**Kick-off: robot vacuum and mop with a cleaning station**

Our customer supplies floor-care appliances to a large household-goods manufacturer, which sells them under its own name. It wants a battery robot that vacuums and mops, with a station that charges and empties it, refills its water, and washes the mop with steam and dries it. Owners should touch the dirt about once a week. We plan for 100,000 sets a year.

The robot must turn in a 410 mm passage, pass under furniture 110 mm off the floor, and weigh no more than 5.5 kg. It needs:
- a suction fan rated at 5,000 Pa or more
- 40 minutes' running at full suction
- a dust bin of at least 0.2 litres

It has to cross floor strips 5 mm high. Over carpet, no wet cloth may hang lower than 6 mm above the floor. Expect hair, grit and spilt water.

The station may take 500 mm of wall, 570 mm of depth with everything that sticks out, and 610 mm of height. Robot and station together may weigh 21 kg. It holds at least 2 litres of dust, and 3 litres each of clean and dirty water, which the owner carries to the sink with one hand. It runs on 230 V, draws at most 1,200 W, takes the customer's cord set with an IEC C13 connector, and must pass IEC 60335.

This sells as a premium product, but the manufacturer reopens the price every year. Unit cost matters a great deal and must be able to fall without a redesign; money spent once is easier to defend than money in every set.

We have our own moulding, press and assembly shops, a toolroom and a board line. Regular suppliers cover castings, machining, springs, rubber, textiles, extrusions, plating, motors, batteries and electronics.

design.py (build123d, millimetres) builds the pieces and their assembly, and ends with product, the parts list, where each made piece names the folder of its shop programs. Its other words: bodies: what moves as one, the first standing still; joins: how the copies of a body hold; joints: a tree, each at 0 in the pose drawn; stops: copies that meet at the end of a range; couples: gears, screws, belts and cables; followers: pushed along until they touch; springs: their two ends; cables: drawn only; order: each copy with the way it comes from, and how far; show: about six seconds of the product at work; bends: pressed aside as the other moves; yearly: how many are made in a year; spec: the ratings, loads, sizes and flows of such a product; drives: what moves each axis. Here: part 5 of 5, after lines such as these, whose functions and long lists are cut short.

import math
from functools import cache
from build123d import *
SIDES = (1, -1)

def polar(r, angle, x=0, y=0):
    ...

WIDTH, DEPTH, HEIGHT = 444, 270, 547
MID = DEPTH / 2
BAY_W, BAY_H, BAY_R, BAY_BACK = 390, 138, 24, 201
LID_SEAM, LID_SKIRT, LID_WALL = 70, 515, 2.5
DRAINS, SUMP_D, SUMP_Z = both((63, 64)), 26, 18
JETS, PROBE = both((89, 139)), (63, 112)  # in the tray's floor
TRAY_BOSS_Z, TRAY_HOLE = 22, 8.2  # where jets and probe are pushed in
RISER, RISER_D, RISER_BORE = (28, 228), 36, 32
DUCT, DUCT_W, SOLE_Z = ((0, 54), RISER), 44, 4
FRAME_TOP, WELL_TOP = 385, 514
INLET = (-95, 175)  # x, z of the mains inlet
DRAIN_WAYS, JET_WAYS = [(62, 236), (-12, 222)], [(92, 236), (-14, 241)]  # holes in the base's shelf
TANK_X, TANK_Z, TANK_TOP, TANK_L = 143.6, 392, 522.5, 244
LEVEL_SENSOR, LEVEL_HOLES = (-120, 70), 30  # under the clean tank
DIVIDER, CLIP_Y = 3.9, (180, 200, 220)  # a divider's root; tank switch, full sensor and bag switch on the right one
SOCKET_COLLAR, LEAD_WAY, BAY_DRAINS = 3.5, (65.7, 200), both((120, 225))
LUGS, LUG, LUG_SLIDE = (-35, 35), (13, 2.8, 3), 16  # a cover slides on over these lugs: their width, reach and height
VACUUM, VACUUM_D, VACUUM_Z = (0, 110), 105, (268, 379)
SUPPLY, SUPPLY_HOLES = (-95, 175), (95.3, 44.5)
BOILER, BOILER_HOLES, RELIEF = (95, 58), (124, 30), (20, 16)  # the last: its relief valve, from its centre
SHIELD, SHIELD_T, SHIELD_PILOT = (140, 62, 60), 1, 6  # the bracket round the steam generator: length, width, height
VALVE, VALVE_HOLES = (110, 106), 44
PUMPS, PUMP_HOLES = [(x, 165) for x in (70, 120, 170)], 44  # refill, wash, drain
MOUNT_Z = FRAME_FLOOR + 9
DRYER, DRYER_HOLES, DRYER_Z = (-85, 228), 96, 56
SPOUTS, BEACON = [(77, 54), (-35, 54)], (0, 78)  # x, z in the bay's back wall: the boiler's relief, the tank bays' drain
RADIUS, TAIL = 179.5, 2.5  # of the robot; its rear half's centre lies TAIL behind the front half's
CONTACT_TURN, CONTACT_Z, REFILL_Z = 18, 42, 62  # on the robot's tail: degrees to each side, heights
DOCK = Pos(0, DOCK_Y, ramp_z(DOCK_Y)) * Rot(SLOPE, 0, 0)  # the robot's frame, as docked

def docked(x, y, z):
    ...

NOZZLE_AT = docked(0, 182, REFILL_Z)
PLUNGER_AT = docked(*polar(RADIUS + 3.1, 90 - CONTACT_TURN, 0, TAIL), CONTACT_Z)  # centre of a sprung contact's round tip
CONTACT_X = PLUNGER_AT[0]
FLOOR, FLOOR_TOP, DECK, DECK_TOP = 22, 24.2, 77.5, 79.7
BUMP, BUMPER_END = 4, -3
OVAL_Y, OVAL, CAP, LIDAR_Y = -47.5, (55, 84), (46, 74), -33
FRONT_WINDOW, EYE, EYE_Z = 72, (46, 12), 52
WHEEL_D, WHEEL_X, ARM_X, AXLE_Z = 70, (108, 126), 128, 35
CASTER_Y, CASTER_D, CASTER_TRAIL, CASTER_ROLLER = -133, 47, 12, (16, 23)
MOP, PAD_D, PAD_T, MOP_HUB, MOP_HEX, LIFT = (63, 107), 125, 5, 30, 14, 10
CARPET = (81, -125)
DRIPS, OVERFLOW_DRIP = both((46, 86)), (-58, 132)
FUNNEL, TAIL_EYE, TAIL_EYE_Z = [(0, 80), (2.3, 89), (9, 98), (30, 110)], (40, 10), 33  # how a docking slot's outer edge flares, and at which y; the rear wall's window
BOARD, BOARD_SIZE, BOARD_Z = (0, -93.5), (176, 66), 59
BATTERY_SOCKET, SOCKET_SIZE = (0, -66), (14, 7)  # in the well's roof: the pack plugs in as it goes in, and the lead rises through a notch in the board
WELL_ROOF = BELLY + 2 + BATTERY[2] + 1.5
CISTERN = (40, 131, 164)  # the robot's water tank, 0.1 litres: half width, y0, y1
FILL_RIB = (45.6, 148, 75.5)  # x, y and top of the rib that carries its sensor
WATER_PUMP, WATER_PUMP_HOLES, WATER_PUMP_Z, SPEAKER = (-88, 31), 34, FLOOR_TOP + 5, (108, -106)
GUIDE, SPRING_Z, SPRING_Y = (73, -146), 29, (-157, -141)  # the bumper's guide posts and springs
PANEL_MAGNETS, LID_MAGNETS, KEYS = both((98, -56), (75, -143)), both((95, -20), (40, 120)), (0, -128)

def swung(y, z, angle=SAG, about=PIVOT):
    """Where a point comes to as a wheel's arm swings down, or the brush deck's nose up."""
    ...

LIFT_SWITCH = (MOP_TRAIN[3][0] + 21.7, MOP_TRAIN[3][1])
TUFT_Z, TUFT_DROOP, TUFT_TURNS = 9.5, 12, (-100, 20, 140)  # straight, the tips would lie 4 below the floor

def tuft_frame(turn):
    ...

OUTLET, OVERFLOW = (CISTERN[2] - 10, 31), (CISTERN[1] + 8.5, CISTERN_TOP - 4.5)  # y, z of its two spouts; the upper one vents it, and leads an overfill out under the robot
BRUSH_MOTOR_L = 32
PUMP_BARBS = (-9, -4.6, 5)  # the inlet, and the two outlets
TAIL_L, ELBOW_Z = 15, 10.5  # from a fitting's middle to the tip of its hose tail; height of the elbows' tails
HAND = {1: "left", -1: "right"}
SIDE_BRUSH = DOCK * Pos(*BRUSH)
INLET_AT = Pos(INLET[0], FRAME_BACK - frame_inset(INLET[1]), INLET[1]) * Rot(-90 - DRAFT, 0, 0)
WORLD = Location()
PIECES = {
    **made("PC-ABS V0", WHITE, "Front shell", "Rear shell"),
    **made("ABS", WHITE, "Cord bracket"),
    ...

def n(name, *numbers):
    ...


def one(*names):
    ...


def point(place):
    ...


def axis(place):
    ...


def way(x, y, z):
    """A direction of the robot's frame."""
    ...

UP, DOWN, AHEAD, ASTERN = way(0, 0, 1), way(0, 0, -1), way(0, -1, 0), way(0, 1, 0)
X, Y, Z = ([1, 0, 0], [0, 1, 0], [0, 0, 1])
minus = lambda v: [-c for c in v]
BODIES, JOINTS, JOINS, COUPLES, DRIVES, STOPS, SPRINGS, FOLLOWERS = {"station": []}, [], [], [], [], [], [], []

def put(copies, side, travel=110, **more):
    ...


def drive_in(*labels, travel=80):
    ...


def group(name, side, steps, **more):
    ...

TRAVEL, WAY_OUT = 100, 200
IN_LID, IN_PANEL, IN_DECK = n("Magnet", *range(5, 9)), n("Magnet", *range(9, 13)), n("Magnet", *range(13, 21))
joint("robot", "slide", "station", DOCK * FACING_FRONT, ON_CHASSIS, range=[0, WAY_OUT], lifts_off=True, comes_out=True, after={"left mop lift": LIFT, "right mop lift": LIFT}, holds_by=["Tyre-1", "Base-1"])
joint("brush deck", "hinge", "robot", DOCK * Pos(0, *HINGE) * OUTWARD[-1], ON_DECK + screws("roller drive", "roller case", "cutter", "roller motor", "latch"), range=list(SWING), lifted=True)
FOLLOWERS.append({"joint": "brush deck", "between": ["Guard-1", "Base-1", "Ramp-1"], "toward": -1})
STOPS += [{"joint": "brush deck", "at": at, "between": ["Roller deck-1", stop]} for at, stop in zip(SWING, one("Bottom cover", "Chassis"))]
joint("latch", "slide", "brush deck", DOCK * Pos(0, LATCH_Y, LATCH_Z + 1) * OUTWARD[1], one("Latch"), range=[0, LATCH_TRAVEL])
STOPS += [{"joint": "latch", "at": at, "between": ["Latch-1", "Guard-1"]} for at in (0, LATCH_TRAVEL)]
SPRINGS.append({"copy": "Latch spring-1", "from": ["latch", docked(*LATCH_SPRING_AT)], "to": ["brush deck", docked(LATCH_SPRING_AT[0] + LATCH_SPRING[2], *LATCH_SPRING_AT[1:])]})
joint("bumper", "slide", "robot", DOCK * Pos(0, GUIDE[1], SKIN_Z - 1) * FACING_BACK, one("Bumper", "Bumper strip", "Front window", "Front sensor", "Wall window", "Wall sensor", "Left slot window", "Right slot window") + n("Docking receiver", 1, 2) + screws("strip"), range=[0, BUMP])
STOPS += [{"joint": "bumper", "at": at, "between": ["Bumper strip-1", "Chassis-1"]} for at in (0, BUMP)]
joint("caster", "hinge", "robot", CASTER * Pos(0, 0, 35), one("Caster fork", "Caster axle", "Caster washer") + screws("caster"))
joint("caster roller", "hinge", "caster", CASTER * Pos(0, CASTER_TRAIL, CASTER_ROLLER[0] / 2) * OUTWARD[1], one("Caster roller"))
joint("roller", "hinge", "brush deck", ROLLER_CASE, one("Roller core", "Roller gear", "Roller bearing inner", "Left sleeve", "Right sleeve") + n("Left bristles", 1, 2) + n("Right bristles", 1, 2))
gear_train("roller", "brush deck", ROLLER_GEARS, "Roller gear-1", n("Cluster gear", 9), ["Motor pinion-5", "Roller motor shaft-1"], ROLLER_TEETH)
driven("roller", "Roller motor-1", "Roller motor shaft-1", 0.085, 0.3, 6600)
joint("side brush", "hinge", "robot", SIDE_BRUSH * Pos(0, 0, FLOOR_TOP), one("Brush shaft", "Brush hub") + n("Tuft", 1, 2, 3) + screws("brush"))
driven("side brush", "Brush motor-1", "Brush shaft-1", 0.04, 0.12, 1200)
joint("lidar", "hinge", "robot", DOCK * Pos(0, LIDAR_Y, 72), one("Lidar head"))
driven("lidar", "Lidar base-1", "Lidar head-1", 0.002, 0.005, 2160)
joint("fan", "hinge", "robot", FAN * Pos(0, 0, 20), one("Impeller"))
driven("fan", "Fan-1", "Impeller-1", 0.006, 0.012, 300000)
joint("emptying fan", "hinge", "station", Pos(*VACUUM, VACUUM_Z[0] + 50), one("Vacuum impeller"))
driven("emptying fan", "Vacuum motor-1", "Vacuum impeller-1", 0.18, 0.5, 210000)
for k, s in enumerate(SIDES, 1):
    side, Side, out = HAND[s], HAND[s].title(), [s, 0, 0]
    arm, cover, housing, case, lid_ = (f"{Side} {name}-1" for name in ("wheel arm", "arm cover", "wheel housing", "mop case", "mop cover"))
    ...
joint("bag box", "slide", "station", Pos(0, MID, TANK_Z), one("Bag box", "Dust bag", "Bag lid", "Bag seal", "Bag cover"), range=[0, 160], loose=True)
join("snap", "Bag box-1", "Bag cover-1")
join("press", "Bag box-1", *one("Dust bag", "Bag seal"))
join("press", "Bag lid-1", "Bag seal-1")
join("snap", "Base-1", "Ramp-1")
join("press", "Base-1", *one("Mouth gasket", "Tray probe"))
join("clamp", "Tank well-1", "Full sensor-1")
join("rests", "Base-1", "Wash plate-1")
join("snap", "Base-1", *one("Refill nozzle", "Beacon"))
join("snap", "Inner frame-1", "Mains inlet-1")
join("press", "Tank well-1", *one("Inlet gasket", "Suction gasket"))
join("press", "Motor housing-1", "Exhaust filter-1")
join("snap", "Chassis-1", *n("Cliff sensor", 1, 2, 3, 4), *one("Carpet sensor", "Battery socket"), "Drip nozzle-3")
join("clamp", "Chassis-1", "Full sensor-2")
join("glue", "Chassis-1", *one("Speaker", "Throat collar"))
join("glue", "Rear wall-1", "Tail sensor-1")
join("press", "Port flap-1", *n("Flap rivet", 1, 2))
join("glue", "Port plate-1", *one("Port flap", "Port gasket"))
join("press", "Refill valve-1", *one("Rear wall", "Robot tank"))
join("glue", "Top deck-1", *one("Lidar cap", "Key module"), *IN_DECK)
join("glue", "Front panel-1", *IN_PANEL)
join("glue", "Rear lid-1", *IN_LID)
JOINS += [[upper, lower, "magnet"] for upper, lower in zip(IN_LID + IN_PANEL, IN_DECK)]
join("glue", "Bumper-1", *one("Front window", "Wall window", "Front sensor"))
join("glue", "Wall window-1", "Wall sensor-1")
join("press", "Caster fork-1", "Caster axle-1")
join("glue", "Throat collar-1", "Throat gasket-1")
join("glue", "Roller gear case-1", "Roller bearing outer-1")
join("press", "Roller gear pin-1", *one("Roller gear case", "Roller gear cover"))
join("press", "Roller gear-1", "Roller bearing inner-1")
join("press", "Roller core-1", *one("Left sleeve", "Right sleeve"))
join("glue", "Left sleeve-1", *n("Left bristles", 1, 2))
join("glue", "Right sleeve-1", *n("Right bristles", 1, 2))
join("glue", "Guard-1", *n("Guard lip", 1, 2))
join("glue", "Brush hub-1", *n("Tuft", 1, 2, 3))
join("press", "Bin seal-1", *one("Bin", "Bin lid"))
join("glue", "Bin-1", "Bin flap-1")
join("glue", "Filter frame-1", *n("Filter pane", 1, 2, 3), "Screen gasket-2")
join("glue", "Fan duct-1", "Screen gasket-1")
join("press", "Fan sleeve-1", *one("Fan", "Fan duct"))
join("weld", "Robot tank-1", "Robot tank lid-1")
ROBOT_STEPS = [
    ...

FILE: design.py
    *group("side brush", DOWN, [put("Brush hub-1", None), *[put(f"Tuft-{k}", axis(SIDE_BRUSH * tuft_frame(turn))) for k, turn in enumerate(TUFT_TURNS, 1)]]), *drive_in("brush"),
    *[step for k in (1, 2) for step in group(f"mop {k}", DOWN, [put(f"Mop holder-{k}", None), put(f"Magnet-{k + 2}", UP), put(f"Hook tape-{k}", DOWN),
                                                             *group(f"pad {k}", DOWN, [put(f"Mop pad-{k}", None), put(f"Pad ring-{k}", DOWN)])])],
    *group("bin", UP, [put("Bin-1", None), put("Bin flap-1", DOWN), *group("filter", UP, [put("Filter frame-1", None), put(n("Filter pane", 1, 2, 3), AHEAD), put("Screen gasket-2", ASTERN)]),
                       *group("bin lid", UP, [put("Bin lid-1", None), put("Bin seal-1", DOWN)])]),
    *group("front panel", UP, [put("Front panel-1", None), put(IN_PANEL, DOWN)]),
    *group("rear lid", UP, [put("Rear lid-1", None), put(IN_LID, DOWN)]),
]
ORDER = [
    put("Base-1", None), put(n("Drain elbow", 1, 2) + n("Steam jet", 1, 2) + one("Tray probe"), minus(Z)), put("Sole plate-1", minus(Z)), *drive_in("sole"),
    put("Mouth gasket-1", UP), put(n("Strainer", 1, 2), Z), put("Wash plate-1", Z),
    put(one("Refill nozzle", "Beacon") + n("Spout", 1, 2) + n("Charge plunger", 1, 2), minus(Y), 300), put("Dryer-1", Y), *drive_in("dryer"),
    put("Dryer duct-1", None, path=[[0, 0, 4], [0, -30, 0], [0, 0, 120]]), *drive_in("dryer duct", travel=110),
    put("Inner frame-1", Z), *drive_in("frame", travel=270),
    *group("front shell", minus(Y), [put("Front shell-1", None), put("Side window-1", minus(X)), put("Side window-2", X)], travel=220), *drive_in("front shell", travel=280),
    put("Riser-1", Z, 520), put("Mains inlet-1", axis(INLET_AT)),
    put(one("Control board", "Supply", "Heat shield", "Valve") + n("Station pump", 1, 2, 3), Z, 420), put("Steam generator-1", Z, 420),
    *drive_in("station boards", "boiler", "pumps", travel=420), put("Hood-1", Z, 420), *drive_in("hood", travel=420),
    *group("well", Z, [put("Motor housing-1", None), put("Exhaust filter-1", Z, 160), put("Motor mount-1", Z, 140), put(one("Vacuum motor", "Vacuum impeller"), Z, 140), put("Motor mount-2", Z), put("Tank well-1", Z),
                       *drive_in("motor housing", travel=150), put(n("Tank socket", 1, 2) + n("Presence switch", 1, 2) + one("Full sensor", "Inlet gasket", "Suction gasket"), Z, 160),
                       put("Level sensor-1", minus(Z), 160), *drive_in("level sensor", travel=160)], travel=320), *drive_in("well", travel=180),
    *group("rear shell", Y, [put("Rear shell-1", None), put("Cord bracket-1", Y), *drive_in("bracket")], travel=150), *drive_in("rear shell"),
    *[step for k, name, s in ((1, "Right", 1), (2, "Left", -1)) for step in group(f"tank {k}", Z, [
        put(f"Water tank-{k}", None), put(f"Tank valve-{k}", Z, 160), *group(f"tank lid {k}", Z, [put(f"Tank lid-{k}", None), put(f"Tank seal-{k}", minus(Z))]),
        put(f"{name} tank cover-1", None, path=[[s * LUG_SLIDE, 0, 0], [0, 0, 60]])], travel=180)],
    *group("bag box", Z, [put("Bag box-1", None), put("Dust bag-1", Z, 140), *group("bag lid", Z, [put("Bag lid-1", None), put("Bag seal-1", minus(Z))]),
                          put("Bag cover-1", None, path=[[LUG_SLIDE, 0, 0], [0, 0, 60]])], travel=180),
    put("Ramp-1", minus(Y)),
    *group("robot", None, ROBOT_STEPS, path=[way(0, 0, 10.8), [0, -450, 0]]),
]
ROLLED = math.degrees(TRAVEL / (WHEEL_D / 2))
SHOW = [
    {"move": {"left mop": 360, "right mop": -360, "emptying fan": 720}, "seconds": 1.2, "steady": True},
    {"move": {"left mop lift": LIFT, "right mop lift": LIFT, "lidar": 360}, "seconds": 0.8},
    {"move": {"robot": TRAVEL, "left wheel": ROLLED, "right wheel": -ROLLED, "caster roller": ROLLED * WHEEL_D / CASTER_ROLLER[0], "roller": -720, "side brush": 540, "lidar": 1080, "fan": 720}, "seconds": 2},
    {"move": {"bumper": BUMP}, "seconds": 0.3},
    {"move": {"bumper": 0, "robot": 0, "left wheel": 0, "right wheel": 0, "caster roller": 0, "roller": -1440, "side brush": 1080, "lidar": 1800}, "seconds": 1.6},
    {"move": {"left mop lift": 0, "right mop lift": 0}, "seconds": 0.6},
]


# ---------------------------------------------------------------- leads and hoses
# Robot rails: the 14.4 V battery (5 A at most, 7 A fuse) feeds the motors; two step-down converters give 5 V 0.6 A (lidar, speaker) and 3.3 V 0.5 A (processor, radio, sensors).
#   Wheels, roller and mop lifts: a DRV8870 bridge each, limited to what the gears bear (0.6, 3.3 and 0.15 A), on the plugs of their names; the wheels' leads also carry their Hall encoders.
#   Fan (2.8 A) and mops (0.5 A each) have their own inverters: supply, PWM and tacho on one plug each. Side brush and pump: a MOSFET with a flyback diode each.
#   Lidar: UART. Front sensor: I2C. Cliff, wall and carpet sensors: analogue inputs. Bump, drop and lift switches, docking receivers, tail sensor, the tank's full sensor and keys: digital inputs.
#   There is no stop button and no brake: the processor cuts the bridges on a key, cliff, bump, wheel drop or stall. Encoders and tachos tell the stall of wheels, fan and mops, shunts that of roller, side brush and lifts.
#   The studs take 24 V 0.8 A to the robot's own charger: 1 A up to 16.7 V, and only while the pack's thermistor reads 0 to 40 C.
#   Tail sensor and beacon are an infrared link both ways: the robot asks for each charge, emptying, wash and refill, and ends the refill when its tank is full.
# Station rails: 230 V 5 A from the fused inlet feeds the 24 V 3 A supply and, one at a time through two relays, the vacuum motor and the steam generator, which are both earthed.
#   24 V feeds pumps, valve, dryer and the fused charge plungers through a MOSFET each, and 3.3 V for processor, beacon and sensors.
#   The vacuum motor runs only with the bag's box in. The wash runs only with clean water left, the dirty tank in and not full, and the tray's probe dry. A pump that stands pinches its hose shut.
#   The leads to the well's motor and sensors are plugged in before the hood goes on; their in-line plugs, and the well's hoses, are joined through the opening in the frame's back.
# A lead with several cores is drawn as one, where two hoses run together they are one hose up to a tee, and the in-line plugs and the spring clip on each of the station's hose tails are left off
MAIN_PLUGS = {  # centre of each socket's pins on the robot's board
    "battery": (29, -69), "charge": (-41, -75), "fan": (40, -75), "roller": (46, -65), "pump": (-46, -65), "lidar": (-12, -64.5), "tail": (-23, -64.5), "full": (-84, -116),
    "front sensor": (0, -122.5), "keys": (-11, -122.5), "carpet": (62, -122.5), "side brush": (-62, -122.5), "speaker": (84, -116), "wall": (-78, -117),
    **{f"{HAND[s]} {name}": (s * x, y) for s in SIDES for name, x, y in (
        ("wheel", 62, -65), ("mop", 64, -75), ("lift", 53, -75), ("bump", 21, -122.5), ("front cliff", 52, -122.5), ("receiver", 70, -122.5), ("up", 84, -82), ("drop", 84, -90), ("side cliff", 84, -98))},
}
CONTROL_PLUGS = {  # on the station's board
    "mains": (-152, 122), "supply": (-152, 102), "vacuum": (-152, 82), "steam": (-152, 60), "24 V": (-50, 128),
    **{name: (-78 + 9 * k, 50) for k, name in enumerate(("clean level", "dirty full", "tank in", "bag in", "tray"))},
    **{name: (-31, 61 + 9.5 * k) for k, name in enumerate(("valve", "drain pump", "wash pump", "refill pump", "charge", "dryer", "beacon"))},
}
CABLES, HOSE, EARTH, LANE_Z = [], "#d8dcdc plastic", "#7fb83a plastic", 75


def lead(d, corners_, body="robot", end=None, finish="black rubber"):
    """A lead along straight runs, bent round at each corner. end: (body, point, direction) where it hangs free and plugs into something that moves."""
    frame = WORLD if body == "station" else DOCK
    spots = [Vector(c) for c in corners_]
    runs = [(b - a).normalized() for a, b in zip(spots, spots[1:])]
    room = [(b - a).length / (1 if k in (0, len(runs) - 1) else 2) - 0.2 for k, (a, b) in enumerate(zip(spots, spots[1:]))]
    stops = [(body, spots[0], runs[0])]
    for k, spot in enumerate(spots[1:-1]):
        reach = min(3.6 * d * math.tan(math.radians(runs[k].get_angle(runs[k + 1])) / 2) + 0.5, room[k], room[k + 1])
        stops += [(body, spot - runs[k] * reach, runs[k]), (body, spot + runs[k + 1] * reach, runs[k + 1])]
    stops += [(body, spots[-1], runs[-1])] + ([end] if end else [])
    CABLES.append({"d": d, "finish": finish, "through": [[on, point(frame * Pos(at)), axis(frame * Plane((0, 0, 0), z_dir=to).location)] for on, at, to in stops]})


def plugged(name, z, dx=0):
    """From a socket straight up to z."""
    (x, y), top = (MAIN_PLUGS[name], BOARD_Z) if z < 100 else (CONTROL_PLUGS[name], MOUNT_Z)
    return [(x + dx, y, top + 1.6), (x + dx, y, z)]


lead(2.2, [(*BATTERY_SOCKET, WELL_ROOF + 4.5), (*BATTERY_SOCKET, 66), (MAIN_PLUGS["battery"][0] - 5, MAIN_PLUGS["battery"][1], 66)], finish="red plastic")
lead(3, plugged("fan", 74.5) + [(75, -40, 73), (75, 84, 71.5), (38, 98, 71.5), (33, 127.5, 55), (12, 127.5, 55), (3, 123.5, 55)])
lead(2.2, plugged("roller", 72) + [(46, -48, 72), (35, -38, 60), (33, -28, 56)], end=("brush deck", (47, -15.5, 53.9), (1, 0, 0)))
lead(1.6, plugged("pump", 70) + [(WATER_PUMP[0], -30, 68), (WATER_PUMP[0], -2, 48), (WATER_PUMP[0], WATER_PUMP[1] - 12, 46)])
# The leads of lidar and keys lie in loops over the board: they are plugged in while the deck is held 60 above its seat.
lead(1.6, plugged("lidar", 73) + [(-12, -113, 73), (3, -113, 73), (3, LIDAR_Y - 23, 73)])
lead(1.6, plugged("keys", 69.5) + [(-9, -80, 69.5), (7, -80, 69.5), (7, KEYS[1], 69.5), (7, KEYS[1], DECK_TOP - 2.6)])
lead(1.6, plugged("front sensor", 70) + [(0, -140, 70), (0, -142, 62)], end=("bumper", (0, -165, EYE_Z), (0, -1, 0)))
lead(1.6, plugged("carpet", 69) + [(CARPET[0], -131, 69), (CARPET[0], -131, 30)])
lead(1.6, plugged("side brush", 71) + [(-106, -114, 71), (-106, -114, FLOOR_TOP + BRUSH_MOTOR_L)])
lead(1.6, plugged("speaker", 68) + [(99, -97, 68), (99, -97, 29.6)])
lead(1.6, plugged("wall", 75.7) + [(-128, -92, 75.7), (-155.5, -75, 75.7), (-156, -73, 65)], end=("bumper", (-160.8, -61.1, 52), (-0.35, 0.94, 0)))
lead(1.6, plugged("tail", 73) + [(-60, -58, 73), (-74, -30, LANE_Z), (-74, 135, LANE_Z), (-66, 160, 50), (-45, 169, TAIL_EYE_Z), (-TAIL_EYE[0] / 2 - 4, 173.5, TAIL_EYE_Z)])
lead(1.6, plugged("full", 75.8) + [(50, -82, 75.8), (72.5, -40, 76), (72.5, 135, 76), (69, 154, 72), (FILL_RIB[0] + 2.4, 153, 70)])
for s in SIDES:
    side, hands = HAND[s], lambda *spots: [(s * x, y, z) for x, y, z in spots]
    lift = f"{side} mop lift"
    lead(2.4, plugged(f"{side} wheel", 69.5) + hands((62, -46, 69.5), (72, -46, 68)), end=(f"{side} arm", *hands((95.5, *swung(-62, 57)), (1, 0, 0))))
    lead(2.2, plugged(f"{side} mop", LANE_Z) + hands((84.8, -48, LANE_Z), (84.8, 45, LANE_Z)), end=(lift, *hands((103, 80, 60.2), (1, 0.2, 0))))
    lead(1.6, plugged(f"{side} lift", LANE_Z) + hands((82, -44, LANE_Z), (82, 78, LANE_Z)), end=(lift, *hands((95.3, 115.1, 64), (0.5, 0.87, 0))))
    lead(1.6, plugged(f"{side} up", LANE_Z) + hands((87.5, -60, LANE_Z), (87.5, 48, LANE_Z), (152, 52, 70), (154, 72.5, 32), (MOP[0] + LIFT_SWITCH[0] + 3, 72.5, 30)))
    lead(1.6, plugged("charge", 75.8, s * 1.25) + hands((52, -66, 75.8), (78.5, -40, LANE_Z), (78.5, 135, LANE_Z), (72, 153, 56), *[(*polar(RADIUS - inset, 90 - CONTACT_TURN, 0, TAIL), CONTACT_Z) for inset in (20, 6.4)]),
         finish="red plastic" if s > 0 else "black rubber")
    lead(1.6, plugged(f"{side} bump", 69) + hands((24, -142, 69), (26, -156.5, 48), (26, -156.5, SPRING_Z + 4.5)))
    lead(1.6, plugged(f"{side} front cliff", 69) + hands((52, -141, 69), (48.5, -151, 55), (48.5, -151, 30)))
    lead(1.6, plugged(f"{side} side cliff", 75.7) + hands((130, -87, 75.7), (154, -60, 75.7), (154, -60, 30)))
    lead(1.6, plugged(f"{side} drop", 75.4) + hands((112, -70, 75.4), (128, -70, 75.4)))
    lead(1.6, plugged(f"{side} receiver", 67.5) + hands((88, -120, 67)), end=("bumper", *hands((111.4, -125.9, 62.5), (0.66, -0.75, 0))))
barb = lambda k: (WATER_PUMP[0] + PUMP_BARBS[k], WATER_PUMP[1] + 18, WATER_PUMP_Z + 38)
lead(4, [(-7 - CISTERN[0], *OUTLET), (-74, 154, 32), (-73, 138, 60), (-73, 108, 61), (-97, 78, 65), barb(0)], finish=HOSE)
lead(4, [barb(2), (-83, 86, 67), (*DRIPS[1], 62), (*DRIPS[1], 31)], finish=HOSE)
lead(4, [barb(1), (-92.6, 90, 71), (-44, 103, 69), (-32, 127.5, 68), (36, 127.5, 68), (50, 112, 61), (*DRIPS[0], 58), (*DRIPS[0], 31)], finish=HOSE)
lead(4, [(-7 - CISTERN[0], *OVERFLOW), (*OVERFLOW_DRIP, OVERFLOW[1]), (*OVERFLOW_DRIP, 31)], finish=HOSE)

wire = lambda d, spots, finish="black rubber": lead(d, spots, "station", finish=finish)
STEAM_TOP, PUMP_TOP, VALVE_TOP, BARB_Z = MOUNT_Z + SHIELD_T + 58, MOUNT_Z + 84, MOUNT_Z + 55, FRAME_TOP - 18
wire(5, [(-98, 238.5, INLET[1]), (-98, 226, INLET[1]), (-104, 204, 187), (-152, 160, 187), *plugged("mains", 187)[::-1]])
from_inlet = [(-88, 238.5, INLET[1]), (-88, 222, INLET[1]), (-72, 214, 218), (-5, 180, 220)]
wire(2.5, from_inlet + [(60, 104, 226), (BOILER[0], 64, 226), (BOILER[0], 64, STEAM_TOP)], EARTH)
wire(2.5, from_inlet + [(VACUUM[0], VACUUM[1] + 2.7, 222), (VACUUM[0], VACUUM[1] + 2.7, VACUUM_Z[0])], EARTH)
wire(4, plugged("supply", 179) + [(-136, 126, 179), (-139.5, SUPPLY[1], 179), (-139.5, SUPPLY[1], MOUNT_Z + 12)])
wire(4, plugged("24 V", 182) + [(-50.5, SUPPLY[1], 182), (-50.5, SUPPLY[1], MOUNT_Z + 12)], "red plastic")
wire(5, plugged("vacuum", 186) + [(VACUUM[0], VACUUM[1] - 1.3, 186), (VACUUM[0], VACUUM[1] - 1.3, VACUUM_Z[0])])
wire(5, plugged("steam", 186) + [(6, 68, 186), (22, 38, 234), (BOILER[0], 55, 234), (BOILER[0], 55, STEAM_TOP)])
wire(2.4, plugged("valve", 166) + [(0, 63, 166), (18, VALVE[1], 166), (VALVE[0] - 15, VALVE[1], 166)])
for k, (name, (x, y)) in enumerate(zip(("refill", "wash", "drain"), PUMPS)):
    wire(2.4, plugged(f"{name} pump", 171) + [(-10 + 4 * k, CONTROL_PLUGS[f"{name} pump"][1], 171), (15, 134 - 4 * k, 172), (x, 134 - 4 * k, 172), (x, y - 16, 172)])
wire(2.4, plugged("dryer", 175) + [(-9, 112, 175), (-9, 212, 175), (-43, 228, 165), (-43, 228, 120), (-28, 224, 90), (-28, 222, 64), (DRYER[0] + 40, 222, 64)])
wire(1.6, plugged("beacon", 169) + [(-14, 120, 169), (-14, 230, 169), (-14, 230, BEACON[1]), (0, 226, BEACON[1]), (0, BAY_BACK + 5, BEACON[1])])
wire(1.6, plugged("charge", 179) + [(-5, 102, 179), (-5, 210, 179), (-22, 230, 160), (-22, 230, 125), (-32, 206, PLUNGER_AT[2]), (6 - CONTACT_X, 205.5, PLUNGER_AT[2])])
wire(1.6, plugged("charge", 181) + [(0, 102, 181), (5, 160, 181), (56, 202, 175), (56, 230, 160), (56, 230, PLUNGER_AT[2]), (CONTACT_X, BAY_BACK + 5, PLUNGER_AT[2])], "red plastic")


def sensor_lead(name, onward):
    """From its socket out through the hood's side window."""
    x = CONTROL_PLUGS[name][0]
    wire(1.6, plugged(name, 192) + [(x, 54 - x / 4, 192), (-10, 54 - x / 4, 192)] + onward)


sensor_lead("clean level", [(-6, 30, 250), (LEVEL_SENSOR[0], 50, 340), (*LEVEL_SENSOR, 360), (*LEVEL_SENSOR, FRAME_TOP - 4)])
for name, y, end in zip(("tank in", "dirty full", "bag in"), CLIP_Y, (10, 10, 12)):
    through = (LEAD_WAY[0], LEAD_WAY[1] + (y - CLIP_Y[1]) / 5)
    sensor_lead(name, [(-10, 172, 200), (*through, 290), (*through, 440), (LID_SEAM - 1.8, y, 485), (LID_SEAM - 1.8, y, WELL_TOP - end)])
beside_hose = (DRAIN_WAYS[0][0] + 5.5, DRAIN_WAYS[0][1] - 1)
sensor_lead("tray", [(-10, 165, 196), (55, 198, 190), (*beside_hose, 170), (*beside_hose, ELBOW_Z), (PROBE[0], 140, ELBOW_Z), (*PROBE, ELBOW_Z), (*PROBE, TRAY_BOSS_Z - 2)])

port = lambda k, dx, z=PUMP_TOP: (PUMPS[k][0] + dx, PUMPS[k][1], z)
tail = lambda x, y: (x, y + TAIL_L, ELBOW_Z)
into_bay = lambda x, z, y=238: [(x, y, z), (x, BAY_BACK + TAIL_L, z)]
from_tank = [(-TANK_X, MID, BARB_Z), (-TANK_X, MID, 318), (-50, 190, 312)]
wire(8, from_tank + [(20, 190, 305), port(0, -8, 292), port(0, -8)], HOSE)
wire(8, from_tank + [(60, 192, 308), port(1, -8, 296), port(1, -8)], HOSE)
wire(6, [port(0, 8), port(0, 8, 260), (-2, 198, 258), (-5, 238, 225), (-5, 238, NOZZLE_AT[2]), (0, BAY_BACK + TAIL_L, NOZZLE_AT[2])], HOSE)
wire(6, [port(1, 8), port(1, 8, 268), (*VALVE, 268), (*VALVE, VALVE_TOP)], HOSE)
wire(6, [(VALVE[0] + 9, VALVE[1], VALVE_TOP), (VALVE[0] + 9, VALVE[1], 240), (BOILER[0] + 38, BOILER[1], 240), (BOILER[0] + 38, BOILER[1], STEAM_TOP + 6)], HOSE)
wire(6, [(BOILER[0] - 38, BOILER[1], STEAM_TOP + 6), (BOILER[0] - 38, BOILER[1], 242), (95, 130, 242), (95, 200, 240), (*JET_WAYS[0], 215), (*JET_WAYS[0], ELBOW_Z), tail(*JETS[0])], HOSE)
wire(6, [(VALVE[0] - 9, VALVE[1], VALVE_TOP), (VALVE[0] - 9, VALVE[1], 232), (30, 150, 232), (-22, 208, 230), (*JET_WAYS[1], 200), (*JET_WAYS[1], ELBOW_Z), (JETS[1][0], 200, ELBOW_Z), tail(*JETS[1])], HOSE)

wire(6, [(*JET_WAYS[0], 100), (60, 253, 100), (10, 253, 100), (*JET_WAYS[1], 100)], HOSE)  # it ties the two jets together, so that both give water and steam
relief = (BOILER[0] + RELIEF[0], BOILER[1] + RELIEF[1])
wire(6, [(*relief, STEAM_TOP + 16), (*relief, 254), (95, 135, 254), (93, 195, 252), (SPOUTS[0][0], 238, 225), *into_bay(*SPOUTS[0])], HOSE)
to_spout = [(SPOUTS[1][0], 238, 270), *into_bay(*SPOUTS[1])]
wire(6, [(*BAY_DRAINS[0], FRAME_TOP - 10), (*BAY_DRAINS[0], 342), (70, 186, 328), (0, 192, 322)] + to_spout, HOSE)
wire(6, [(*BAY_DRAINS[1], FRAME_TOP - 10), (*BAY_DRAINS[1], 335)] + to_spout, HOSE)
to_pump = [port(2, -8, 282), port(2, -8)]
wire(8, [tail(*DRAINS[0]), (DRAINS[0][0] + 11, 125, ELBOW_Z), (*DRAIN_WAYS[0], ELBOW_Z), (*DRAIN_WAYS[0], 282)] + to_pump, HOSE)
wire(8, [tail(*DRAINS[1]), (DRAINS[1][0] + 4, 165, ELBOW_Z), (*DRAIN_WAYS[1], ELBOW_Z), (*DRAIN_WAYS[1], 245), (-8, 199, 280), (100, 197, 282)] + to_pump, HOSE)
wire(8, [port(2, 8), port(2, 8, 290), (TANK_X, MID, 330), (TANK_X, MID, BARB_Z)], HOSE)

product = {
    "name": "Robot vacuum and mop with steam station",
    "yearly": 100000,
    "pieces": PIECES, "bodies": BODIES, "joins": JOINS, "joints": JOINTS, "stops": STOPS, "couples": COUPLES, "drives": DRIVES, "springs": SPRINGS, "followers": FOLLOWERS,
    "bends": [[tuft, "Ramp-1"] for tuft in n("Tuft", 1, 2, 3)], "cables": CABLES, "order": ORDER, "show": SHOW,
    "spec": {"size": [WIDTH, 510, HEIGHT], "grams": 4800 + 14000, "volts": 230, "watts": 1200,
             "flows": [{"of": "air", "bar": 0.06, "in": docked(0, -10, 44), "out": docked(0, 25, 50), "bore": 10},  # from the roller into the bin
                       {"of": "air", "bar": 0.2, "in": [*DUCT[0], 30], "out": [*RISER, TANK_Z + 20], "bore": 20}],  # from under the robot's port into the bag
             "loads": [{"in": tank, "bar": 0.02} for tank in n("Water tank", 1, 2)] + [{"in": "Bag box-1", "bar": 0.2}]},  # the tanks are vented; the bag's box bears the suction
}
